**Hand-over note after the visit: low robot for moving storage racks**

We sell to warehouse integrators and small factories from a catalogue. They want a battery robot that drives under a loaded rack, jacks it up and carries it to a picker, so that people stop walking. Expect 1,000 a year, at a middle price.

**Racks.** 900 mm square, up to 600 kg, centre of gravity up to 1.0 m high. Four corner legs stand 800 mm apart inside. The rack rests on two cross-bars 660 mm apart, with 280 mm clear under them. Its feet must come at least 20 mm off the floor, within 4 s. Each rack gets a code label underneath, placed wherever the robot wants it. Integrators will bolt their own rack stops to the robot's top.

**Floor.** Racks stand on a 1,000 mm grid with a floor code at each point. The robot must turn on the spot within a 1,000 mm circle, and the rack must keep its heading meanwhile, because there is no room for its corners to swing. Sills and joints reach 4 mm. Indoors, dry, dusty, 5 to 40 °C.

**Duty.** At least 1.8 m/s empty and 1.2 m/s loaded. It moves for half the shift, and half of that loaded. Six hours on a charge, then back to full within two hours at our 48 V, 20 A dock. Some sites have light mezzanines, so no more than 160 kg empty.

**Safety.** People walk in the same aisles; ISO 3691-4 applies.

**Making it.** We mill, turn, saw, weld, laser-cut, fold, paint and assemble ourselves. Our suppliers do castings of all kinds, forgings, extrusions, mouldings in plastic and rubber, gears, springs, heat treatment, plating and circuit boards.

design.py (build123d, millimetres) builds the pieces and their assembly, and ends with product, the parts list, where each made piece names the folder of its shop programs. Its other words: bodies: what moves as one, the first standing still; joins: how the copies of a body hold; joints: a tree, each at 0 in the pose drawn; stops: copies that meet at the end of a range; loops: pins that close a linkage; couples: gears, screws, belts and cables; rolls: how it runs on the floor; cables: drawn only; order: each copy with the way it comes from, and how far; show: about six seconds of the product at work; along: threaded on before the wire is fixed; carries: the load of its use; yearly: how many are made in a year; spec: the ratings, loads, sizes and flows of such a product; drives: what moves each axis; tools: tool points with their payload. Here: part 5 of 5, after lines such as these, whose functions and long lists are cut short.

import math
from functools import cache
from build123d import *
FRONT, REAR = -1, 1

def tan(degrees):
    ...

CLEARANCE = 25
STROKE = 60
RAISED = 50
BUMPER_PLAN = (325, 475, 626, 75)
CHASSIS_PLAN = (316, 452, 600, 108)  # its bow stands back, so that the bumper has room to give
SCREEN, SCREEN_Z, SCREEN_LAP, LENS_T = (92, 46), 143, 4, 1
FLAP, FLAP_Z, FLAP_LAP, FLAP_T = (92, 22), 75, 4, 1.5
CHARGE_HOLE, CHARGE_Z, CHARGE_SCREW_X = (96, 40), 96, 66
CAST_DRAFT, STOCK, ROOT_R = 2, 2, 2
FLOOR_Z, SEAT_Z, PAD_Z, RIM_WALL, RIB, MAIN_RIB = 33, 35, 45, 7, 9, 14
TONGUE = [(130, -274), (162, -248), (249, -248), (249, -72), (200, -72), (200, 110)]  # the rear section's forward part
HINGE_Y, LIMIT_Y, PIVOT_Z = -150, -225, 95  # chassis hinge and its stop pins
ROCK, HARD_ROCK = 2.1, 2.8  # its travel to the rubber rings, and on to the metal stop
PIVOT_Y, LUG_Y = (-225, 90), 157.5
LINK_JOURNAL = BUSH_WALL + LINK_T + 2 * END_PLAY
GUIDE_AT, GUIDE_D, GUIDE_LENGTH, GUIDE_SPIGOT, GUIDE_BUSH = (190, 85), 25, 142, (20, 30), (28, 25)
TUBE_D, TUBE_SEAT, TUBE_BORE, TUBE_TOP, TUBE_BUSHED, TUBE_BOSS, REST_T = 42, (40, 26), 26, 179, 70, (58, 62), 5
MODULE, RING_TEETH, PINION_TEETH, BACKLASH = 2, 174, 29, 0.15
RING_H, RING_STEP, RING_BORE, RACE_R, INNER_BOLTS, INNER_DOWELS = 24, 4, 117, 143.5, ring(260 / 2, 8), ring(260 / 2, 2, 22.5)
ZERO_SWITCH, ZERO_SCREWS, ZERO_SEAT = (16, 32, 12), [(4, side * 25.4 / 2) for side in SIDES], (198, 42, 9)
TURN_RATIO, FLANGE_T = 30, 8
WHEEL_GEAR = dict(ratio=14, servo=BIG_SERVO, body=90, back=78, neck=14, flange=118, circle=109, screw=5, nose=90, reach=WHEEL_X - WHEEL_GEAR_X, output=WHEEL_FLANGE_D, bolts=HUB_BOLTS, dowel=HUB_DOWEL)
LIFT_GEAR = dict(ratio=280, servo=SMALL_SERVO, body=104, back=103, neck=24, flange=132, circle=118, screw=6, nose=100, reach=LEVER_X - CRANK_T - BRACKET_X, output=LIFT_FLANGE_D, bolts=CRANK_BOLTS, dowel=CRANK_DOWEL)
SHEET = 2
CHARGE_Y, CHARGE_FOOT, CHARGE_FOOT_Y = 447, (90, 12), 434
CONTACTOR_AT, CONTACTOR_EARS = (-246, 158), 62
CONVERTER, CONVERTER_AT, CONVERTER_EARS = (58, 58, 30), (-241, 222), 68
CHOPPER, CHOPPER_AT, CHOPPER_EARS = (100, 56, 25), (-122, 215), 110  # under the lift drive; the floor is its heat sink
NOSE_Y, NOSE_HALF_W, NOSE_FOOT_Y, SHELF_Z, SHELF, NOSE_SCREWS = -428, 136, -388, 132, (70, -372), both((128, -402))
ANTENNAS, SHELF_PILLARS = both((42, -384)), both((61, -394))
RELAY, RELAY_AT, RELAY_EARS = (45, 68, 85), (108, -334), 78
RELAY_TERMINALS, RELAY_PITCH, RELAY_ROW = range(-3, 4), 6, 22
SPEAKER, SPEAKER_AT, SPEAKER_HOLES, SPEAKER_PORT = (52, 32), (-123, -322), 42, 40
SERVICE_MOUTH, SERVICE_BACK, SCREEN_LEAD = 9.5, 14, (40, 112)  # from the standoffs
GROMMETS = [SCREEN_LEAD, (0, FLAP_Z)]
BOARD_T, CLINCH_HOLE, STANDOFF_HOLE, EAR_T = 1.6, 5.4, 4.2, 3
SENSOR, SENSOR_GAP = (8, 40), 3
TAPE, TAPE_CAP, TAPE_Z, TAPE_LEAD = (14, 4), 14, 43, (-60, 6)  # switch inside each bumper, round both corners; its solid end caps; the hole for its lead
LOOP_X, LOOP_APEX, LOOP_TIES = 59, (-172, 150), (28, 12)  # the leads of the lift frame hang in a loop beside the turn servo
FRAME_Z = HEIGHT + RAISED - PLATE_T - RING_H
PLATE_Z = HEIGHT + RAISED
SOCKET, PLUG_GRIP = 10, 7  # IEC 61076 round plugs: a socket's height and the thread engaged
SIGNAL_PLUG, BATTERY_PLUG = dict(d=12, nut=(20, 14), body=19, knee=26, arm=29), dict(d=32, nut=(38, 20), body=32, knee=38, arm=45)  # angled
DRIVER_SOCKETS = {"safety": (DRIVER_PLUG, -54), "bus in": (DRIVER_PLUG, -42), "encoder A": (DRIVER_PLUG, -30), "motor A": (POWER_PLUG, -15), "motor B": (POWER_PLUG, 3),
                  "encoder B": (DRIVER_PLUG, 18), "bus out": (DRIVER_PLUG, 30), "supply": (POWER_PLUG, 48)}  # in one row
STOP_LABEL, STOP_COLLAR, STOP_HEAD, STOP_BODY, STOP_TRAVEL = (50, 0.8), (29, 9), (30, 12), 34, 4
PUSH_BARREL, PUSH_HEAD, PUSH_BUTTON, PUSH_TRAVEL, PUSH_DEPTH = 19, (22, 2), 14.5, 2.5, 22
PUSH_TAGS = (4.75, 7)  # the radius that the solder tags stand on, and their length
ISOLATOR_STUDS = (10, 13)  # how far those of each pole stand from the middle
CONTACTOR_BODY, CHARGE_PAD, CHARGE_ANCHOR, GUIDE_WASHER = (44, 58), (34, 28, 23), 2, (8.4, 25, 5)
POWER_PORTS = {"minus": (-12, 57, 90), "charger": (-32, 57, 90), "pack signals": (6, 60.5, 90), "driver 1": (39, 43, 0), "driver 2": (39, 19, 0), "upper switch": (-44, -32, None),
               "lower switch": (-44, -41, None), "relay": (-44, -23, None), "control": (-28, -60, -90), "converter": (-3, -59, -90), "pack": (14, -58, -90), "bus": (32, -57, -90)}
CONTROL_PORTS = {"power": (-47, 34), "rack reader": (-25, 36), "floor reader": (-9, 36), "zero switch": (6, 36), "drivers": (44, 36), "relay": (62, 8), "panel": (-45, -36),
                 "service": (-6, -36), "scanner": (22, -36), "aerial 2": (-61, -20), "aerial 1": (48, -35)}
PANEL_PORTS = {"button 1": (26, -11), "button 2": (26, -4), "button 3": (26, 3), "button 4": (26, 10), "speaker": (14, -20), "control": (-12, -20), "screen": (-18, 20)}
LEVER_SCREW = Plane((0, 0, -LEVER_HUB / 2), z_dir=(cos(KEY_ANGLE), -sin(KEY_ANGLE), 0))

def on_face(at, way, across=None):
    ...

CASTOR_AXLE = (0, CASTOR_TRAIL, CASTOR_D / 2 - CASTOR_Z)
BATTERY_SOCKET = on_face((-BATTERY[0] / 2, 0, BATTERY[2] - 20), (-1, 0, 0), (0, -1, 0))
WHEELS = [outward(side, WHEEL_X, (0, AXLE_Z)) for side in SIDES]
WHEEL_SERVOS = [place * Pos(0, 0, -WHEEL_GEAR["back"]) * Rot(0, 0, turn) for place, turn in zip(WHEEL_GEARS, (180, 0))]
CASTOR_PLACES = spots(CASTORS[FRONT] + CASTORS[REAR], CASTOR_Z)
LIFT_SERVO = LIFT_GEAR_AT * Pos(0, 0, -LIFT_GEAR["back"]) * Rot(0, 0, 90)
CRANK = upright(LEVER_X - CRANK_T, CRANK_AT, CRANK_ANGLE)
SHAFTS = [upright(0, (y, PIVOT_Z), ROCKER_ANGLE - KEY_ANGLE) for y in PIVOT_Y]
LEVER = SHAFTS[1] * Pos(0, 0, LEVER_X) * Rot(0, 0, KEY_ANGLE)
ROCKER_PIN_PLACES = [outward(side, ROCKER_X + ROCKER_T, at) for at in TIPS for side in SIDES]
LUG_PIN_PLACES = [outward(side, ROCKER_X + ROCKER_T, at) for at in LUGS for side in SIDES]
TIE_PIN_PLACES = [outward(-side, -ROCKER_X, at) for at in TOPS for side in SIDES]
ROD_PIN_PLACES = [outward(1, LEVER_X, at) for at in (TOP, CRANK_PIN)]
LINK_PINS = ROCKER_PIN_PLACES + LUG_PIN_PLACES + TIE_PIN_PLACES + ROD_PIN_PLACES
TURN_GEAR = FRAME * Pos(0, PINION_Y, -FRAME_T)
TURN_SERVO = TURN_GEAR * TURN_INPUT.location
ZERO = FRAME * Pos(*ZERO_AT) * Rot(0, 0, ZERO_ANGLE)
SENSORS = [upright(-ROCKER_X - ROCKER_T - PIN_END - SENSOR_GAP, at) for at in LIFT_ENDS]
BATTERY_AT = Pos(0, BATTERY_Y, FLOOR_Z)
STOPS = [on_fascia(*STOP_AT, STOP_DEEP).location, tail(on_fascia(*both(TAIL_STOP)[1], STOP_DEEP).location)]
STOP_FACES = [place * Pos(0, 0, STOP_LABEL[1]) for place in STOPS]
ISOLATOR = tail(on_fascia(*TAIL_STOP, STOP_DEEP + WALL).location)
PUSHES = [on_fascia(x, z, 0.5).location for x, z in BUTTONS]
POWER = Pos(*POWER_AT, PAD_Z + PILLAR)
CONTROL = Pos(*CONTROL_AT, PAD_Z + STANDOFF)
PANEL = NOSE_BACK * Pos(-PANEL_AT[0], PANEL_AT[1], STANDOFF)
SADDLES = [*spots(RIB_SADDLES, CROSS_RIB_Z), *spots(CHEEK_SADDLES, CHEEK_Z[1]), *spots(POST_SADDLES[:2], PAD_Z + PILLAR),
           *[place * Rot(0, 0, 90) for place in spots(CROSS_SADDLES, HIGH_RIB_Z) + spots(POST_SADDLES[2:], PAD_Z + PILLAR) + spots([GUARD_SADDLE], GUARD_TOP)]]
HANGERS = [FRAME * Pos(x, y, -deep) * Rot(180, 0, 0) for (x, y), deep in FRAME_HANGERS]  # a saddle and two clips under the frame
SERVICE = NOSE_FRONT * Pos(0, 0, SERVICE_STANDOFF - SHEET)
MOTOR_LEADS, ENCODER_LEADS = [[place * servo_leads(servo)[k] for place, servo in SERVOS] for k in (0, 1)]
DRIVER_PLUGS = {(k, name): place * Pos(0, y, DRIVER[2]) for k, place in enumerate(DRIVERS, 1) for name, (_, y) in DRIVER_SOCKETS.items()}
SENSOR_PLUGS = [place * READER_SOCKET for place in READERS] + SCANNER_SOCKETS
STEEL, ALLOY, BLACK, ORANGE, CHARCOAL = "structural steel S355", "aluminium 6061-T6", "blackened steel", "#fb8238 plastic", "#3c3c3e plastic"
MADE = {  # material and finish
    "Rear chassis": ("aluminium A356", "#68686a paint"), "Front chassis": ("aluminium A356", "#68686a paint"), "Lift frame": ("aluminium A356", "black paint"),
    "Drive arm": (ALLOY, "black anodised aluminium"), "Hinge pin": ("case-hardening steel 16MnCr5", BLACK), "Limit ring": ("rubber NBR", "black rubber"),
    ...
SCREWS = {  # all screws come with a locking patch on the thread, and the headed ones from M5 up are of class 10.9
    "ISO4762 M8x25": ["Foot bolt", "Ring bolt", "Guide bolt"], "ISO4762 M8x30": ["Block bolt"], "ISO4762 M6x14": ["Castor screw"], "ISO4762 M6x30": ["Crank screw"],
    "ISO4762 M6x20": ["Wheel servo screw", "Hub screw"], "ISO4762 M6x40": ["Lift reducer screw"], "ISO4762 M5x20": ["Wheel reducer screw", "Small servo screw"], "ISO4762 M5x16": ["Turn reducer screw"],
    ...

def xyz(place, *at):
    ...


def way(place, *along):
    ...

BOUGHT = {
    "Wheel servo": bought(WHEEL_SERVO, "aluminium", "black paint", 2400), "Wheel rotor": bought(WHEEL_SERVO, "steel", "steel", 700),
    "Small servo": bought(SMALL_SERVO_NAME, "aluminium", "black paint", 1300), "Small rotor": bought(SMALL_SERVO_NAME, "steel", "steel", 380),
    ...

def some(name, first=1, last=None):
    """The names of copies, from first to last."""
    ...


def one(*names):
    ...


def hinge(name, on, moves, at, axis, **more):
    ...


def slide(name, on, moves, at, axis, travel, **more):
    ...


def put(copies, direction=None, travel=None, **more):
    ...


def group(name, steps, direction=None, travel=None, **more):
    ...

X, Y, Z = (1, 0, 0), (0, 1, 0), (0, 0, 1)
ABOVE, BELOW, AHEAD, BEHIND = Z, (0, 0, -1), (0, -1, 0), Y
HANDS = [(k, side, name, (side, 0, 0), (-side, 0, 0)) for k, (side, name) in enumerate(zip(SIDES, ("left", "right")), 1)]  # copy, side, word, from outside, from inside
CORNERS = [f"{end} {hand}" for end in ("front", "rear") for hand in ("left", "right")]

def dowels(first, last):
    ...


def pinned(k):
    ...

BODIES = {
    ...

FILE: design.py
    "front rockers": [*one("Front shaft"), *[copy for name in ("Rocker", "Rocker key", "Shaft circlip") for copy in some(name, 1, 2)], *[copy for k in (1, 2, 9, 10) for copy in pinned(k)]],
    "rear rockers": [*one("Rear shaft", "Drive lever", "Set screw"), *some("Lever key", 1, 2), *[copy for name in ("Rocker", "Rocker key", "Shaft circlip") for copy in some(name, 3, 4)],
                     *[copy for k in (3, 4, 11, 12, 13) for copy in pinned(k)]],
    **{f"{corner} link": one(f"Lift link-{k}", f"Link bush-{k}", f"Link bush-{k + 4}") for k, corner in enumerate(CORNERS, 1)},
    **{f"{hand} tie": one(f"Tie rod-{k}", f"Link bush-{k + 8}", f"Link bush-{k + 10}") for k, _, hand, *_ in HANDS},
    "rod": one("Drive rod", "Link bush-13", "Link bush-14"),
    "crank": [*one("Crank", "Crank bearing race", "Lift reducer output", "Flange dowel-3"), *some("Crank screw", 1, 6), *pinned(14)],
    "lift rotor": one("Small rotor-1", "Lift reducer input"),
    "plate": [*one("Top plate", "Toothed ring", "Plate insert", "Window pane", "Index vane"), *some("Plate bolt", 1, 8), *some("Insert screw", 1, 4), *some("Ring dowel", 3, 4)],
    "pinion": one("Pinion", "Turn reducer output", "Pinion washer", "Pinion screw"),
    "turn rotor": one("Small rotor-2", "Turn reducer input"),
    "front stop head": some("Stop head", 1), "rear stop head": some("Stop head", 2), "isolator knob": one("Isolator knob"),
    **{f"button {k}": some("Push button", k) for k in range(1, 5)}}

JOINTS = [
    hinge("chassis hinge", "chassis", "bogie", (0, HINGE_Y, PIVOT_Z), X, range=[-ROCK, ROCK], holds_by="load"),  # it is the floor that sets it, and a level one keeps it at 0
    *[hinge(f"{hand} {part}", "bogie", f"{hand} {part}", xyz(places[k - 1], 0, 0, 0), X) for k, _, hand, *_ in HANDS for part, places in (("wheel", WHEELS), ("rotor", WHEEL_SERVOS))],
    *[hinge(f"{corner} swivel", "bogie" if "front" in corner else "chassis", f"{corner} fork", xyz(place, 0, 0, 0), Z) for corner, place in zip(CORNERS, CASTOR_PLACES)],
    *[hinge(f"{corner} castor", f"{corner} fork", f"{corner} castor", xyz(place, *CASTOR_AXLE), X) for corner, place in zip(CORNERS, CASTOR_PLACES)],
    slide("lift", "chassis", "frame", (*GUIDE_AT, TUBE_TOP), Z, [-RAISED, STROKE - RAISED]),
    *[hinge(f"{end} rockers", "chassis", f"{end} rockers", (0, y, PIVOT_Z), X) for end, y in zip(("front", "rear"), PIVOT_Y)],
    *[hinge(f"{corner} link", f"{corner.split()[0]} rockers", f"{corner} link", xyz(place, 0, 0, LINK_JOURNAL / 2), X) for corner, place in zip(CORNERS, ROCKER_PIN_PLACES)],
    *[hinge(f"{hand} tie", "rear rockers", f"{hand} tie", xyz(TIE_PIN_PLACES[k + 1], 0, 0, LINK_JOURNAL / 2), X) for k, _, hand, *_ in HANDS],
    hinge("crank", "chassis", "crank", xyz(CRANK, 0, 0, 0), X),
    hinge("rod", "rear rockers", "rod", xyz(ROD_PIN_PLACES[0], 0, 0, LINK_JOURNAL / 2), X),
    hinge("lift rotor", "chassis", "lift rotor", xyz(LIFT_SERVO, 0, 0, 0), X),
    hinge("plate turn", "frame", "plate", (0, 0, FRAME_Z + RING_H / 2), Z),
    hinge("pinion", "frame", "pinion", xyz(TURN_GEAR, 0, 0, 0), Z),
    hinge("turn rotor", "frame", "turn rotor", xyz(TURN_SERVO, 0, 0, 0), Y),
    *[slide(f"{end} stop", on, f"{end} stop head", xyz(place, 0, 0, 0), way(place, 0, 0, -1), [0, STOP_TRAVEL]) for end, on, place in zip(("front", "rear"), ("bogie", "chassis"), STOP_FACES)],
    hinge("isolator", "chassis", "isolator knob", xyz(ISOLATOR, 0, 0, 0), way(ISOLATOR), range=[0, 90]),
    *[slide(f"button {k}", "bogie", f"button {k}", xyz(place, 0, 0, 0), way(place, 0, 0, -1), [0, PUSH_TRAVEL]) for k, place in enumerate(PUSHES, 1)]]

LOOPS = [{"between": between, "at": xyz(place, 0, 0, LINK_JOURNAL / 2), "axis": list(X)} for between, place in [
    *[([f"{corner} link", "frame"], place) for corner, place in zip(CORNERS, LUG_PIN_PLACES)],
    *[([f"{hand} tie", "front rockers"], TIE_PIN_PLACES[k - 1]) for k, _, hand, *_ in HANDS], (["rod", "crank"], ROD_PIN_PLACES[1])]]

COUPLES = [
    *[{"follows": f"{hand} rotor", "drive": f"{hand} wheel", "ratio": WHEEL_GEAR["ratio"], "between": one(f"Wheel reducer input-{k}", f"Wheel reducer output-{k}"), "unit": True} for k, _, hand, *_ in HANDS],
    {"follows": "lift rotor", "drive": "crank", "ratio": LIFT_GEAR["ratio"], "between": one("Lift reducer input", "Lift reducer output"), "unit": True},
    {"follows": "pinion", "drive": "plate turn", "ratio": -RING_TEETH / PINION_TEETH, "between": one("Pinion", "Toothed ring")},
    {"follows": "turn rotor", "drive": "pinion", "ratio": TURN_RATIO, "between": one("Turn reducer input", "Turn reducer output"), "unit": True}]

PIN_SEATS = [*some("Rocker", 1, 4), *4 * one("Lift frame"), *some("Rocker", 1, 4), *one("Drive lever", "Crank")]
BUSH_SEATS = [*2 * some("Lift link", 1, 4), *2 * some("Tie rod", 1, 2), *2 * one("Drive rod")]
CLINCH_SEATS = [*2 * one("Control tray"), *2 * one("Nose bracket"), *2 * one("Battery strap"), *one("Crank guard")]
DOWEL_SEATS = [*2 * one("Front chassis"), *5 * one("Rear chassis")]
DIAMOND_SEATS = [("Diamond dowel", DOWEL_SEATS), ("Flange dowel", [*some("Wheel hub", 1, 2), *one("Crank")])]
JOINS = [
    *[[f"{name}-{k}", seat, "press"] for name, seats in (
        ("Link pin", PIN_SEATS), ("Link bush", BUSH_SEATS), ("Hinge bush", some("Drive arm", 1, 2)), ("Limit ring", some("Hinge pin", 3, 4)),
        ("Shaft bush", some("Pivot block", 1, 4)), ("Guide tube", 2 * one("Rear chassis")), ("Guide bush", 2 * some("Guide tube", 1, 2)),
        ("Dowel", DOWEL_SEATS), *DIAMOND_SEATS,
        ("Clinch nut", CLINCH_SEATS), ("Standoff", 4 * one("Control tray") + 4 * one("Nose bracket")), ("Socket standoff", 2 * one("Nose bracket")),
        ("Ring dowel", 2 * one("Inner ring") + 2 * one("Toothed ring")), ("Crank bearing race", one("Crank"))) for k, seat in enumerate(seats, 1)],
    *[[f"{name}-{k}", seat, "glue"] for name, seats in (
        ("Rest pad", some("Guide tube", 1, 2)), ("Battery pad", one("Battery strap")), ("Tape switch", one("Front chassis", "Rear chassis")), ("Bumper", one("Front chassis", "Rear chassis")),
        ("Screen", one("Front shell")), ("Window pane", one("Top plate")), ("Index vane", one("Top plate")), ("Crank bearing", one("Crank housing")),
        *DIAMOND_SEATS,  # pressed in with anaerobic retaining compound, so that their lands stay square to the line of the holes
        ("Deck strip", 2 * one("Front deck"))) for k, seat in enumerate(seats, 1)],
    *[[f"Tyre-{k}", f"Wheel rim-{k}", "overmould"] for k in (1, 2)],
    *[[*one(copy, seat), "snap"] for copy, seat in (("Hatch-1", "Rear deck"), ("Hatch-2", "Rear deck"), ("Flap", "Fascia"), ("Grommet-1", "Nose bracket"), ("Grommet-2", "Nose bracket"))],
    *[[copy, f"Servo driver-{k}", "snap"] for k in (1, 2) for name, count in (("Power plug", 3), ("Driver plug", 5)) for copy in some(name, count * (k - 1) + 1, count * k)]]


# ---- Order of assembly


def castors(first):
    return [*[put([f"{name}-{k}" for name in ("Castor plate", "Castor fork", "Castor wheels")], BELOW, 60) for k in (first, first + 1)], put(some("Castor screw", 4 * first - 3, 4 * first + 4), ABOVE, 20)]

def wheel_drive(k, side, hand, outside, inside):
    """Built on the bench, and pushed through its arm from the side; it comes out the same way."""
    return [*group(f"{hand} drive", [put([f"Wheel reducer{part}-{k}" for part in ("", " output", " input")]), put(one(f"Wheel servo-{k}", f"Wheel rotor-{k}"), inside, 40),
                                     put(some("Wheel servo screw", 4 * k - 3, 4 * k), inside, 25)], outside, 270), put(some("Wheel reducer screw", 8 * k - 7, 8 * k), outside, 25)]


def pressed(name, seat, pins, *more):
    """Pins are pressed in on the bench, each from the back of its seat."""
    return {"group": name, "steps": [put(seat), *[put(some("Link pin", k), way(LINK_PINS[k - 1], 0, 0, -1), 45) for k in pins], *more]}


def bar_steps(bar, pins):
    """A bar slides onto its two pins, and a shim ring and a circlip keep it on each."""
    out, back = way(LINK_PINS[pins[0] - 1]), way(LINK_PINS[pins[0] - 1], 0, 0, -1)
    return [*group(bar.lower(), [put(bar), put([f"Link bush-{k}" for k in pins], back, 20)], out, 23), *[put([f"{name}-{k}" for k in pins], out, 6) for name in ("Link shim", "Link circlip")]]


def shaft_steps(end, first, extra=()):
    """Each cross shaft is built on the bench, with its blocks and rockers."""
    steps = [put(f"{end.title()} shaft"), *extra]
    for k, _, hand, outside, _ in HANDS:
        steps += [*group(f"{end} {hand} block", [put(some("Pivot block", first + k)), put(some("Shaft bush", first + k), outside, 30)], outside, 90),
                  put(some("Rocker key", first + k), way(SHAFTS[0], 0, 1, 0), 10), pressed(f"{end} {hand} rocker", some("Rocker", first + k), (first + k, first + k + 8)),
                  put([f"@{end} {hand} rocker"], outside, 80), put(some("Shaft circlip", first + k), outside, 8)]
    bolts = some("Block bolt", 2 * first + 1, 2 * first + 4)  # the forward ones pass ahead of the tie pins
    return [*group(f"{end} shaft", steps, ABOVE, 130), put(bolts[::2], ABOVE, 150), put(bolts[1::2], path=[[0, 0, 35], [0, -15, 0], [0, 0, 115]])]


def stop_steps(k):
    place = STOPS[k - 1]
    return [put(some("Stop label", k), way(place), 25), put(one(f"Stop button-{k}", f"Stop head-{k}"), way(place), 60), put(some("Panel nut", k), way(place, 0, 0, -1), 35)]


def wheel_steps(k, side, hand, outside, inside):
    return [*group(f"{hand} hub", [put(some("Wheel hub", k)), put(some("Flange dowel", k), inside, 12)], outside, 30), put(some("Hub screw", 7 * k - 6, 7 * k), outside, 30),
            *group(f"{hand} wheel", [put(some("Wheel rim", k)), put(some("Tyre", k), in_place="poured")], outside, 50),  # moulded onto the blasted and primed rim, and into its notches
            put(some("Rim screw", 12 * k - 11, 12 * k), outside, 25), put(some("Wheel disc", k), outside, 5), put(some("Disc screw", 3 * k - 2, 3 * k), outside, 10)]


ORDER = [
    put("Rear chassis"), put(dowels(3, 7), ABOVE, 15), *castors(3),
    put(some("Guide tube", 1, 2), ABOVE, 35), put(some("Guide bush", 1, 2), ABOVE, 75), put(some("Guide bush", 3, 4), ABOVE, 30), put(some("Rest pad", 1, 2), ABOVE, 10),
    *group("floor reader", [put("Floor reader plate"), put("Code reader-1", ABOVE, 10), put(some("Reader screw", 1, 4), BELOW, 10), put("Signal plug-1", way(SENSOR_PLUGS[0]), 10)], ABOVE, 30), put(some("Bracket screw", 1, 4), ABOVE, 15),
    *group("bogie", [put("Front chassis"), put(dowels(1, 2), ABOVE, 15), *castors(1),
                     *[step for k, _, hand, outside, _ in HANDS for step in group(f"{hand} arm", [put(some("Drive arm", k)), put(some("Hinge bush", k), outside, 25)], ABOVE, 60)],
                     put(some("Foot bolt", 1, 6), BELOW, 40)], ABOVE, 160),
    *[step for k, _, hand, outside, inside in HANDS for step in [
        put(some("Hinge pin", k), outside, 145), *group(f"{hand} stop pin", [put(some("Hinge pin", k + 2)), put(some("Limit ring", k), inside, 100)], outside, 145),
        put(one(f"Hinge circlip-{k}", f"Hinge circlip-{k + 2}"), inside, 6)]], put(some("Hinge screw", 1, 4), ABOVE, 15),
    put(some("Servo driver", 1, 2), ABOVE, 30), put(one("Contactor", "Converter", "Brake chopper", "Loudspeaker"), ABOVE, 50), put(some("Unit screw", 1, 18), ABOVE, 15),
    *shaft_steps("front", 0),
    *shaft_steps("rear", 2, [*[put(f"Lever key-{k}", way(SHAFTS[1], 0, side, 0), 10) for k, side, *_ in HANDS], pressed("lever", "Drive lever", [13]), put(["@lever"], X, 185),
                             put("Set screw", way(LEVER * LEVER_SCREW.location), 15)]),
    *group("lift drive", [
        put("Lift bracket"), put(one("Lift reducer", "Lift reducer output", "Lift reducer input"), (-1, 0, 0), 40), put("Crank housing", X, 20), put(some("Lift reducer screw", 1, 8), (-1, 0, 0), 45),
        put(one("Small servo-1", "Small rotor-1"), (-1, 0, 0), 35), put(some("Small servo screw", 1, 4), (-1, 0, 0), 25),
        pressed("crank", "Crank", [14], put("Flange dowel-3", (-1, 0, 0), 12), put(one("Crank bearing", "Crank bearing race"), (-1, 0, 0), 35)), put(["@crank"], X, 35), put(some("Crank screw", 1, 6), X, 40)], ABOVE, 150),
    put(some("Foot bolt", 7, 10), BELOW, 40), *bar_steps("Drive rod-1", (13, 14)),
    *[step for k in (1, 2) for step in bar_steps(f"Tie rod-{k}", (k + 8, k + 10))],
    *group("guard", [put("Crank guard"), put("Clinch nut-7", BELOW, 5)], ABOVE, 140), put(some("Guard screw", 1, 2), ABOVE, 15),
    put("Battery", ABOVE, 60), *group("strap", [put("Battery strap"), put(some("Clinch nut", 5, 6), BELOW, 5), put("Battery pad", BELOW, 10)], ABOVE, 110), put(some("Bracket screw", 7, 8), ABOVE, 15),
    put(one("Charge block", "Charge pad-1", "Charge pad-2"), ABOVE, 140), put(some("Charge block screw", 1, 2), BELOW, 25),
    *group("tray", [put("Control tray"), put(some("Clinch nut", 1, 2), BELOW, 5), put(some("Standoff", 1, 4), BELOW, 10), put("Control board", ABOVE, 15), put(some("Board screw", 1, 4), ABOVE, 10),
                    put("Safety relay", ABOVE, 20), put(some("Relay screw", 1, 2), ABOVE, 12)], ABOVE, 40), put(some("Bracket screw", 9, 12), ABOVE, 15),
    put(some("Short pillar", 1, 6), ABOVE, 10),
    *group("nose", [put("Nose bracket"), put(some("Clinch nut", 3, 4), BEHIND, 5), put(some("Standoff", 5, 8), AHEAD, 10), put(some("Socket standoff", 1, 2), BEHIND, 22), put(some("Grommet", 1, 2), AHEAD, 8),
                    put("Scanner", ABOVE, 10), put(some("Scanner screw", 1, 4), BELOW, 12), put(some("Aerial", 1, 2), ABOVE, 12), put(some("Aerial nut", 1, 2), BELOW, 10),
                    put("Panel board", BEHIND, 10), put(some("Board screw", 5, 8), BEHIND, 10), put("Service socket", AHEAD, 20), put(some("Socket screw", 1, 2), AHEAD, 15)], ABOVE, 100),
    put(some("Bracket screw", 13, 14) + some("Shelf screw", 1, 2), ABOVE, 15),
    put(some("Long pillar", 1, 11) + some("Backstop", 1, 4) + some("Board pillar", 1, 4), ABOVE, 10),
    *[step for hand in HANDS for step in wheel_drive(*hand)],
    put(some("Cable saddle", 1, 10), ABOVE, 10), put(some("Saddle screw", 1, 10), ABOVE, 45),
    *group("frame", [
        pressed("bare frame", "Lift frame", range(5, 9)), put(["@bare frame"]), put(some("Guide sleeve", 1, 2), BELOW, 10), put(some("Guide rod", 1, 2), BELOW, 100), put(some("Guide washer", 1, 2), ABOVE, 5),
        put(some("Guide bolt", 1, 2), ABOVE, 25),  # the right one is tightened once the frame has been lowered onto its pads
        *group("turn drive", [put(one("Turn reducer", "Turn reducer output", "Turn reducer input")), put(one("Small servo-2", "Small rotor-2"), BEHIND, 35), put(some("Small servo screw", 5, 8), BEHIND, 25)], BELOW, 30),
        put(some("Turn reducer screw", 1, 4), ABOVE, 25), put("Pinion", ABOVE, 25), put("Pinion washer", ABOVE, 10), put("Pinion screw", ABOVE, 20),
        put(one("Cable saddle-11", "Cable clip-1", "Cable clip-2"), BELOW, 10), put(some("Saddle screw", 11, 13), BELOW, 45),
        *group("slewing ring", [put(one("Inner ring", "Toothed ring")), put(some("Ring dowel", 1, 2), BELOW, 12), put(some("Ring dowel", 3, 4), ABOVE, 15)], ABOVE, 30), put(some("Ring bolt", 1, 8), ABOVE, 40),  # the dowels give the backlash
        *group("rack reader", [put("Rack reader bracket"), put("Code reader-2", BELOW, 20), put(some("Reader screw", 5, 8), ABOVE, 10), put("Signal plug-2", way(SENSOR_PLUGS[1]), 10)], ABOVE, 40),
        put(some("Frame screw", 1, 2), ABOVE, 15), put("Zero switch", ABOVE, 20), put(some("Zero switch screw", 1, 2), ABOVE, 25)], ABOVE, 130),
    *[step for k in range(1, 5) for step in bar_steps(f"Lift link-{k}", (k, k + 4))],
    put("Lift switch bracket", ABOVE, 20), put(some("Bracket screw", 5, 6), ABOVE, 15),
    *[step for k in (1, 2) for step in [put(some("Switch nut", 2 * k - 1), Z, 20), *group(f"switch {k}", [put(some("Inductive switch", k)), put(some("Switch nut", 2 * k), (-1, 0, 0), 30)], (-1, 0, 0), 20)]],
    put("Skirt", ABOVE, 90), put(some("Skirt screw", 1, 4), ABOVE, 15),
    put(some("Signal plug", 3, 4), BEHIND, 10), put(some("Power plug", 1, 6) + some("Driver plug", 1, 10), ABOVE, 12), put("Battery plug", (-1, 0, 0), 10),
    *[step for k, direction in ((1, AHEAD), (2, BEHIND)) for step in [put(some("Tape switch", k), direction, 10), put(some("Bumper", k), direction, 200)]],
    *[put(one(f"Bumper screw-{k}", f"Bumper screw-{k + 2}"), outside, 15) for k, _, _, outside, _ in HANDS],
    *group("front shell", [put("Front shell"), put("Screen", AHEAD, 20)], AHEAD, 360), put("Rear shell", BEHIND, 360), put(some("Shell screw", 1, 6), ABOVE, 12),
    put("Power board", ABOVE, 10), put(some("Power board screw", 1, 4), ABOVE, 10),
    *group("fascia", [put("Fascia"), put("Flap", AHEAD, 10), *stop_steps(1),
                      *[step for k, place in enumerate(PUSHES, 1) for step in [put(one(f"Push switch-{k}", f"Push button-{k}"), way(place), 40), put(some("Push nut", k), way(place, 0, 0, -1), 35)]]], AHEAD, 100),
    put(some("Panel screw", 1, 2), AHEAD, 30),
    *group("tail panel", [put("Tail panel"), *stop_steps(2), put(one("Isolator", "Isolator knob"), way(ISOLATOR, 0, 0, -1), 30), put("Panel nut-3", way(ISOLATOR), 30)], BEHIND, 100),
    put(some("Panel screw", 3, 4), BEHIND, 25),
    put("Front deck", ABOVE, 240), put("Rear deck", ABOVE, 240), put(some("Deck screw", 1, 6), ABOVE, 15), put(some("Well screw", 1, 2), ABOVE, 45),
    put(some("Deck strip", 1, 2), ABOVE, 5), put(some("Hatch", 1, 2), ABOVE, 10),
    *[step for hand in HANDS for step in wheel_steps(*hand)],
    *group("plate", [put("Top plate"), put("Plate insert", ABOVE, 5), put(some("Insert screw", 1, 4), ABOVE, 10), put("Window pane", ABOVE, 5), put("Index vane", BELOW, 10)], ABOVE, 30),
    put(some("Plate bolt", 1, 8), ABOVE, 25)]

# ---- Cables
#
# Rails
#   48 V from the pack (24 Ah; 60 A, 120 A for 3 s, 100 A fuse), through the isolator to the contactor, and back from the power board's minus stud: 10 mm2.
#   48 V drive bus, behind the contactor and its precharge: a 50 A fuse and a 2 x 6 mm2 cable to each driver.
#     A wheel takes 18 A at its rated torque and full speed, and 55 A at its peak; with the logic that is 38 A and 113 A from the pack.
#     Braking returns 560 W, 11 A, to the pack at most. When the pack takes no charge, or the contactor is open, the brake chopper holds the bus at 56 V:
#     it takes 2 kW, 37 A, over 6 mm2 from the contactor's bus stud to the minus stud.
#   48 V charging, 20 A from the tail's two pads through the isolator's second pole, an ideal diode and a 30 A fuse, so that OFF cuts off the pack and the dock alike.
#     The pads are dead off the dock; on it, with the isolator on, they feed even a flat pack, the logic and the brakes.
#   24 V 5 A from the converter, over the power board to the control board (4 A fuse): logic, sensors, brakes, safety relay, coil.
#   3.3 V on the control board; 5 V and 3.3 V on the panel board. A parked robot switches its pack off over RS-485; button 1 or the dock wakes it.
# Drives: each has a screened motor lead with a brake pair (wheels 3 x 4 mm2, 60 A for 3 s; lift and plate 3 x 1.5 mm2, 30 A) and an encoder lead.
#   Driver 1: A left wheel, B lift. Driver 2: A right wheel, B plate turn. The drivers switch the brakes, and open them for pushing while button 2 is held.
#   CAN and 24 V run from the control board to driver 1 and on to driver 2, whose last plug ends the bus.
#   Empty, the robot runs at 2 m/s, and speeds up and brakes at 1.2 m/s2. Loaded, it runs at 1.5 m/s and 0.3 m/s2, and its quick stop is 0.5 m/s2.
#   In reverse it is held to 0.05 m/s.
# Stopping: both stop buttons, both tape switches and the scanner's two field outputs go to the safety relay, which has its own lead to each driver.
#   It first calls a quick stop on the motors (SS1); its timed outputs then take the torque off and drop the contactor, and the brakes close at standstill.
#   From both wheels' encoder signals it picks the scanner's field: long at speed, and at creeping speed short and narrow enough to pass between a rack's legs.
#   It reads both lift switches too: unless they say that the plate is down, it holds the wheels to the loaded speed, and picks the loaded ramp and its longer fields.
#   A field that is clear again restarts the robot; a stop button or a bumper needs the reset, button 4, whose contact switches the relay's own 24 V.
# Sensors: scanner and both code readers on RS-485, the plate's zero switch to the control board (the servo's encoder then gives the exact zero); the two lift switches and
#   the pack's BMS over the power board. Buttons, screen and loudspeaker hang on the panel board. There is no fan.
# No rail passes 60 V, so there is no earth. The lift frame's four leads hang in one loop, from a saddle on the frame to one on the chassis.
# The cables are tied to each saddle that they pass; the ties and the ring lugs aren't drawn


def lead_end(body, place, out=0, aside=0):
    """Where a cable leaves its plug or terminal, and the way that it sets out."""
    return body, xyz(place, 0, aside, out), way(place)


def backward(place):
    return place * Rot(180, 0, 0)


def sideways(place, turn=0):
    return place * Rot(0, 0, turn) * Rot(0, 90, 0)


def power_port(name, aside=0):
    x, y, turn = POWER_PORTS[name]
    place = POWER * Pos(x, y, BOARD_T + 5)
    return lead_end("chassis", place) if turn is None else lead_end("chassis", sideways(place, turn), 14 if "driver" in name else 6, aside)


def control_port(name):
    return lead_end("bogie", CONTROL * Pos(*CONTROL_PORTS[name]), BOARD_T + (1 if "aerial" in name else 5))


def panel_port(name, aside=0):
    return lead_end("bogie", PANEL * Pos(*PANEL_PORTS[name]) * Pos(aside, 0), BOARD_T + 5)


def angled_plug(body, place, plug=SIGNAL_PLUG, aside=0, up=0):
    return lead_end(body, sideways(place * Pos(0, 0, SOCKET - PLUG_GRIP + plug["knee"] + up)), plug["arm"], aside)


def battery_plug(aside, up):
    return angled_plug("chassis", BATTERY_AT * BATTERY_SOCKET, BATTERY_PLUG, aside, up)


def driver_plug(k, name):
    return lead_end("chassis", DRIVER_PLUGS[k, name], DRIVER_SOCKETS[name][0][2])


def relay_terminal(k, side):
    return lead_end("bogie", Pos(RELAY_AT[0] + RELAY_PITCH * k, RELAY_AT[1] + side * RELAY_ROW), PAD_Z + SHEET + RELAY[2] - 2)


def contactor_stud(side, turn):
    return lead_end("chassis", sideways(Pos(CONTACTOR_AT[0] + side * 11, CONTACTOR_AT[1], FLOOR_Z + CONTACTOR_BODY[1] + 6), turn), 3)


def isolator_stud(side):
    return lead_end("chassis", backward(ISOLATOR) * Pos(side * ISOLATOR_STUDS[0], 0), 38)


def dock_stud(side, turn):
    """Of the isolator's second pole; its ring lug points to one side."""
    return lead_end("chassis", sideways(ISOLATOR * Pos(0, side * ISOLATOR_STUDS[1], -33), turn), 2)


def chopper_lead(side):
    return lead_end("chassis", on_face((CHOPPER_AT[0] - CHOPPER[0] / 2, CHOPPER_AT[1] + side * 18, FLOOR_Z + 15), (-1, 0, 0)))


def charge_lead(side):
    return lead_end("chassis", on_face((-CHARGE_SCREW_X - 8, CHARGE_Y - 7, CHARGE_Z + side * 8), (-1, 0, 0)))


def tape_lead(at):
    x, bow = -at * TAPE_LEAD[0], CHASSIS_PLAN[2] - (TAPE_Z - CLEARANCE) * tan(CAST_DRAFT)
    return lead_end("bogie" if at == FRONT else "chassis", on_face((x, at * (CHASSIS_PLAN[1] - CHASSIS_PLAN[2] + math.sqrt(bow**2 - x**2)), TAPE_Z), (0, -at, 0)))


def push_lead(k, side):
    """One twin lead leaves a button's contact, and one its lamp."""
    return lead_end("bogie", backward(PUSHES[k]), PUSH_DEPTH + PUSH_TAGS[1], side * PUSH_TAGS[0])


def tied(saddle, across, up):
    """A place in a saddle's window, and the way through it."""
    return xyz(saddle, across, 0, up), way(saddle, 0, 1, 0)


def looped(across):
    return tied(OVER_LOOP, across, LOOP_TIES[0]), (LOOP_X + across, *LOOP_APEX), tied(UNDER_LOOP, across, LOOP_TIES[1])


def through_grommet(k, up=0):
    return (GROMMETS[k][0], NOSE_Y + SHEET / 2, GROMMETS[k][1] + up), BEHIND


def cable(d, colour, first, last, *points, lifted=0):
    """From the first end through points to the last. Points ahead of the chassis' tongue lie on the bogie, and the first few of a lifted cable on the frame."""
    points = [point if len(point) == 2 else (point, None) for point in points]
    places = [Vector(at) for at in (first[1], *[at for at, _ in points], last[1])]
    through = [list(first)]
    for k, (before, at, after, (_, held)) in enumerate(zip(places, places[1:], places[2:], points)):
        along = ((at - before).normalized() * (after - at).length + (after - at).normalized() * (at - before).length).normalized()
        if held:
            along = Vector(held) * math.copysign(1, along.dot(Vector(held)))
        through.append(["frame" if k < lifted else "bogie" if at.Y < TONGUE[0][1] else "chassis", list(at), [round(size, 3) for size in along]])
    return {"d": d, "finish": f"{colour} rubber", "through": [*through, [last[0], last[1], [-size for size in last[2]]]]}


MIDDLE, UNDER_LOOP, LEFT_CHEEK, RIGHT_CHEEK, LEFT_POST, RIGHT_POST, RIGHT_CROSS, LEFT_CROSS, REAR_POST, ON_GUARD = SADDLES
OVER_LOOP, REAR_CLIP, SIDE_CLIP = HANGERS
CABLES = [
    # Supply
    cable(7, "red", battery_plug(-6, -4), isolator_stud(1), (-201, 286, 116), (-205, 313, 94), (-203, 325, 95)),
    cable(7, "red", isolator_stud(-1), contactor_stud(-1, 110), (-272, 227, 103)),
    cable(7, "black", battery_plug(0, 7), power_port("minus"), (-213, 292, 153), (-223, 288, 158), (-234, 286, 164), (-243, 281, 170)),
    cable(4, "black", battery_plug(6, -4), power_port("pack signals"), (-232, 274, 175)),
    cable(4, "red", charge_lead(1), dock_stud(1, 120), (-143, 430, 119), (-171, 391, 140)),
    cable(4, "red", dock_stud(-1, 0), power_port("charger", -3.6), (-262, 300, 150)),
    cable(4, "black", charge_lead(-1), power_port("charger", 3.6), (-194, 393, 131)),
    cable(5, "red", contactor_stud(-1, -110), power_port("pack"), (-253, 110, 126)),
    cable(7, "red", contactor_stud(1, -70), power_port("bus"), (-225, 103, 154)),
    cable(5, "red", chopper_lead(-1), contactor_stud(1, 20)),
    cable(5, "black", chopper_lead(1), power_port("minus", -6.5), (-205, 249, 70), (-231, 275, 132), (-236, 281, 157)),
    cable(5, "black", power_port("converter"), lead_end("chassis", on_face((CONVERTER_AT[0] - CONVERTER[0] / 2, CONVERTER_AT[1], FLOOR_Z + CONVERTER[2] / 2), (-1, 0, 0))), (-270, 121, 97)),
    cable(9, "black", power_port("driver 1"), driver_plug(1, "supply"), tied(REAR_POST, -18, 10), tied(ON_GUARD, 19, 12)),
    cable(9, "black", power_port("driver 2"), driver_plug(2, "supply"), tied(ON_GUARD, 7, 12), (199, 252, 176), (211, 248, 180), (223, 244, 182)),
    cable(6, "black", power_port("control"), control_port("power"), tied(RIGHT_POST, -18, 10), tied(RIGHT_CHEEK, 7, 25), (-149, -250, 128)),
    # Motors and encoders
    cable(10, "black", lead_end("bogie", MOTOR_LEADS[0]), driver_plug(1, "motor A"),
          (64, -79, 130), (87, -124, 134), (99, -128, 130), tied(LEFT_CROSS, -16, 24), (246, 8, 183), (257, 56, 189), tied(LEFT_POST, 13, 27)),
    cable(10, "black", lead_end("bogie", MOTOR_LEADS[1]), driver_plug(2, "motor A"),
          tied(RIGHT_CROSS, 8, 12), tied(LEFT_CROSS, -14, 11), (215, -67, 115), (220, -53, 132), tied(LEFT_POST, 6, 10), (258, 127, 186), (258, 140, 186)),
    cable(7, "black", lead_end("chassis", MOTOR_LEADS[2]), driver_plug(1, "motor B"), (-173, 246, 163), (-169, 255, 170), tied(REAR_POST, 6, 19), tied(ON_GUARD, -11, 20)),
    cable(7, "black", lead_end("frame", MOTOR_LEADS[3]), driver_plug(2, "motor B"),
          *looped(-16), (105, -67, 83), tied(LEFT_CROSS, 16, 11), (204, -49, 114), (204, -48, 127), (219, 37, 175), tied(LEFT_POST, -15, 11), (236, 131, 181), (251, 178, 178), lifted=1),
    cable(5, "black", lead_end("bogie", ENCODER_LEADS[0]), driver_plug(1, "encoder A"),
          (45, -47, 129), (65, -47, 136), tied(LEFT_CROSS, 8, 10), (216, -46, 149), (220, 4, 171), tied(LEFT_POST, -19, 20)),
    cable(5, "black", lead_end("bogie", ENCODER_LEADS[1]), driver_plug(2, "encoder A"), (-10, -49, 78), tied(LEFT_CROSS, 18, 26), (248, -13, 159), tied(LEFT_POST, 17, 11)),
    cable(5, "black", lead_end("chassis", ENCODER_LEADS[2]), driver_plug(1, "encoder B"), (-188, 219, 157), tied(REAR_POST, -5, 10), (-69, 254, 192), tied(ON_GUARD, -18, 14)),
    cable(5, "black", lead_end("frame", ENCODER_LEADS[3]), driver_plug(2, "encoder B"),
          *looped(-8), tied(LEFT_CROSS, -9, 19), (216, -26, 172), tied(LEFT_POST, -6, 25), (232, 154, 179), lifted=1),
    cable(5, "black", control_port("drivers"), driver_plug(1, "bus in"), (157, -252, 136), tied(LEFT_CHEEK, -19, 28), tied(LEFT_POST, -15, 25), (227, 133, 182)),
    cable(5, "black", driver_plug(1, "bus out"), driver_plug(2, "bus in"), (251, 158, 168)),
    # Stopping
    cable(4, "yellow", lead_end("bogie", backward(STOP_FACES[0]), STOP_BODY), relay_terminal(2, -1), (163, -349, 144)),
    cable(4, "black", lead_end("chassis", backward(STOP_FACES[1]), STOP_BODY), relay_terminal(2, 1), (268, 146, 182), tied(LEFT_POST, 22, 8), tied(LEFT_CHEEK, 15, 9)),
    cable(3, "yellow", tape_lead(FRONT), relay_terminal(1, -1), (53, -360, 151), (64, -359, 156)),
    cable(3, "black", tape_lead(REAR), relay_terminal(1, 1), (154, 422, 110), tied(LEFT_POST, -20, 26), (215, -2, 185), tied(LEFT_CHEEK, -12, 9)),
    cable(4, "yellow", lead_end("chassis", on_face((CONTACTOR_AT[0], CONTACTOR_AT[1] - CONTACTOR_BODY[0] / 2, FLOOR_Z + 45), AHEAD)), relay_terminal(-2, 1),
          (-162, 12, 151), tied(RIGHT_CROSS, 2, 28), tied(MIDDLE, 22, 8)),
    cable(3, "yellow", power_port("relay"), relay_terminal(-3, 1), tied(RIGHT_POST, -8, 20), tied(RIGHT_CHEEK, 16, 25), (-160, -262, 152), (-95, -304, 146)),
    cable(4, "black", relay_terminal(0, 1), driver_plug(1, "safety"), tied(LEFT_CHEEK, -18, 10), (227, -3, 198), tied(LEFT_POST, -11, 29), (224, 122, 198)),
    cable(4, "black", relay_terminal(-1, 1), driver_plug(2, "safety"), (146, -265, 154), tied(LEFT_CHEEK, 4, 24), (232, 12, 173), tied(LEFT_POST, -2, 12)),
    cable(4, "yellow", angled_plug("bogie", SENSOR_PLUGS[3]), relay_terminal(-2, -1)),
    cable(3, "yellow", push_lead(1, 1), relay_terminal(0, -1), (22, -340, 167)),
    cable(4, "yellow", control_port("relay"), relay_terminal(-1, -1), (70, -326, 146)),
    # Sensors
    cable(4, "black", angled_plug("bogie", SENSOR_PLUGS[2]), control_port("scanner")),
    cable(4, "black", angled_plug("chassis", SENSOR_PLUGS[0]), control_port("floor reader"), (-32, -66, 123), tied(MIDDLE, -19, 25), (-31, -192, 69)),
    cable(4, "black", angled_plug("frame", SENSOR_PLUGS[1]), control_port("rack reader"),
          tied(REAR_CLIP, 6, 6), (31, -1, 210), *looped(-2), (53, -97, 92), tied(MIDDLE, -6, 7), (-1, -260, 108), lifted=3),
    cable(3, "black", lead_end("chassis", backward(SENSORS[0]), SENSOR[1]), power_port("lower switch"), (-235, 124, 141), (-269, 135, 198)),
    cable(3, "black", lead_end("chassis", backward(SENSORS[1]), SENSOR[1]), power_port("upper switch"), (-251, 119, 181)),
    cable(3, "black", lead_end("frame", ZERO * on_face((0, -ZERO_SWITCH[1] / 2, ZERO_SWITCH[2] / 2), AHEAD)), control_port("zero switch"),
          ((205, 21, 258), BELOW), (183, 33, 234), tied(SIDE_CLIP, -5, 6), (83, -68, 229), *looped(3), (47, -86, 109), tied(MIDDLE, -1, 11), (7, -240, 70), (8, -252, 75), lifted=5),
    # Controls
    cable(4, "grey", control_port("panel"), panel_port("control"), (-41, -382, 74), (-45, -394, 73)),
    cable(3, "grey", lead_end("bogie", backward(SERVICE * Pos(0, FLAP_Z)), SERVICE_BACK), control_port("service"), through_grommet(1)),
    cable(1.4, "grey", lead_end("bogie", on_face((*ANTENNAS[0], SHELF_Z), BELOW), 9), control_port("aerial 1")),
    cable(1.4, "grey", lead_end("bogie", on_face((*ANTENNAS[1], SHELF_Z), BELOW), 9), control_port("aerial 2")),
    cable(2.4, "grey", push_lead(2, 1), panel_port("button 1", -2), (-129, -374, 79)),
    cable(2.4, "grey", push_lead(2, -1), panel_port("button 1", 2), (-114, -375, 74)),
    cable(2.4, "grey", push_lead(3, 1), panel_port("button 2", -2), (-184, -385, 79)),
    cable(2.4, "grey", push_lead(3, -1), panel_port("button 2", 2)),
    cable(2.4, "grey", push_lead(0, 1), panel_port("button 3", -2), (-134, -374, 102)),
    cable(2.4, "grey", push_lead(0, -1), panel_port("button 3", 2)),
    cable(3, "grey", push_lead(1, -1), panel_port("button 4")),
    cable(2, "grey", lead_end("bogie", on_face((SCREEN_LEAD[0], -446, SCREEN_Z - 16), BEHIND)), panel_port("screen"), through_grommet(0, 2)),
    cable(1.6, "red", lead_end("bogie", Pos(*SPEAKER_AT), FLOOR_Z + SPEAKER[1], -6), panel_port("speaker", 1)),
    cable(1.6, "black", lead_end("bogie", Pos(*SPEAKER_AT), FLOOR_Z + SPEAKER[1], 6), panel_port("speaker", -1))]


product = {
    "name": "Low-profile jacking robot, 600 kg",
    "yearly": 1000,
    "pieces": {**{name: {"folder": name.lower().replace(" ", "_"), "material": material, "finish": finish} for name, (material, finish) in MADE.items()},
               **{name: {"bought": kind, "finish": BLACK} for kind, names in SCREWS.items() for name in names}, **BOUGHT},
    "bodies": BODIES, "joins": JOINS, "joints": JOINTS, "loops": LOOPS, "couples": COUPLES, "order": ORDER, "cables": CABLES,
    "stops": [{"joint": "lift", "at": -RAISED, "between": one("Guide sleeve", "Rest pad")},
              *[{"joint": "chassis hinge", "at": at, "between": one("Drive arm", "Limit ring")} for at in (-ROCK, ROCK)]],
    "drives": [*[{"joint": f"{hand} wheel", "by": one(f"Wheel servo-{k}", f"Wheel rotor-{k}"), "rated": 30, "peak": 90, "speed": 1280, "brake": True} for k, _, hand, *_ in HANDS],
               {"joint": "lift", "by": one("Small servo-1", "Small rotor-1"), "rated": 8000, "peak": 13000, "speed": 20, "brake": True},
               {"joint": "plate turn", "by": one("Small servo-2", "Small rotor-2"), "rated": 180, "peak": 300, "speed": 100, "brake": True}],
    "tools": [{"on": "Top plate-1", "at": [0, 0, PLATE_Z], "payload_kg": 600}],
    "carries": [{"on": one("Top plate"), "newtons": 5900}],
    "rolls": {"along": list(AHEAD), "wheels": [*[[f"{hand} wheel", f"Tyre-{k}"] for k, _, hand, *_ in HANDS], *[[f"{corner} castor", f"Castor wheels-{k}"] for k, corner in enumerate(CORNERS, 1)]]},
    "show": [{"move": {"lift": -RAISED}, "seconds": 1}, {"move": {"roll": 500}, "seconds": 1.2}, {"move": {"lift": STROKE - RAISED}, "seconds": 1.2},
             {"move": {"plate turn": 180}, "seconds": 1.8}, {"move": {"roll": 0}, "seconds": 1.2}, {"move": {"lift": 0, "plate turn": 360}, "seconds": 1.8}],
    "spec": {"size": [2 * BUMPER_PLAN[1], 2 * BUMPER_PLAN[0], PLATE_Z], "grams": 132000, "volts": 48, "run_hours": 6}}
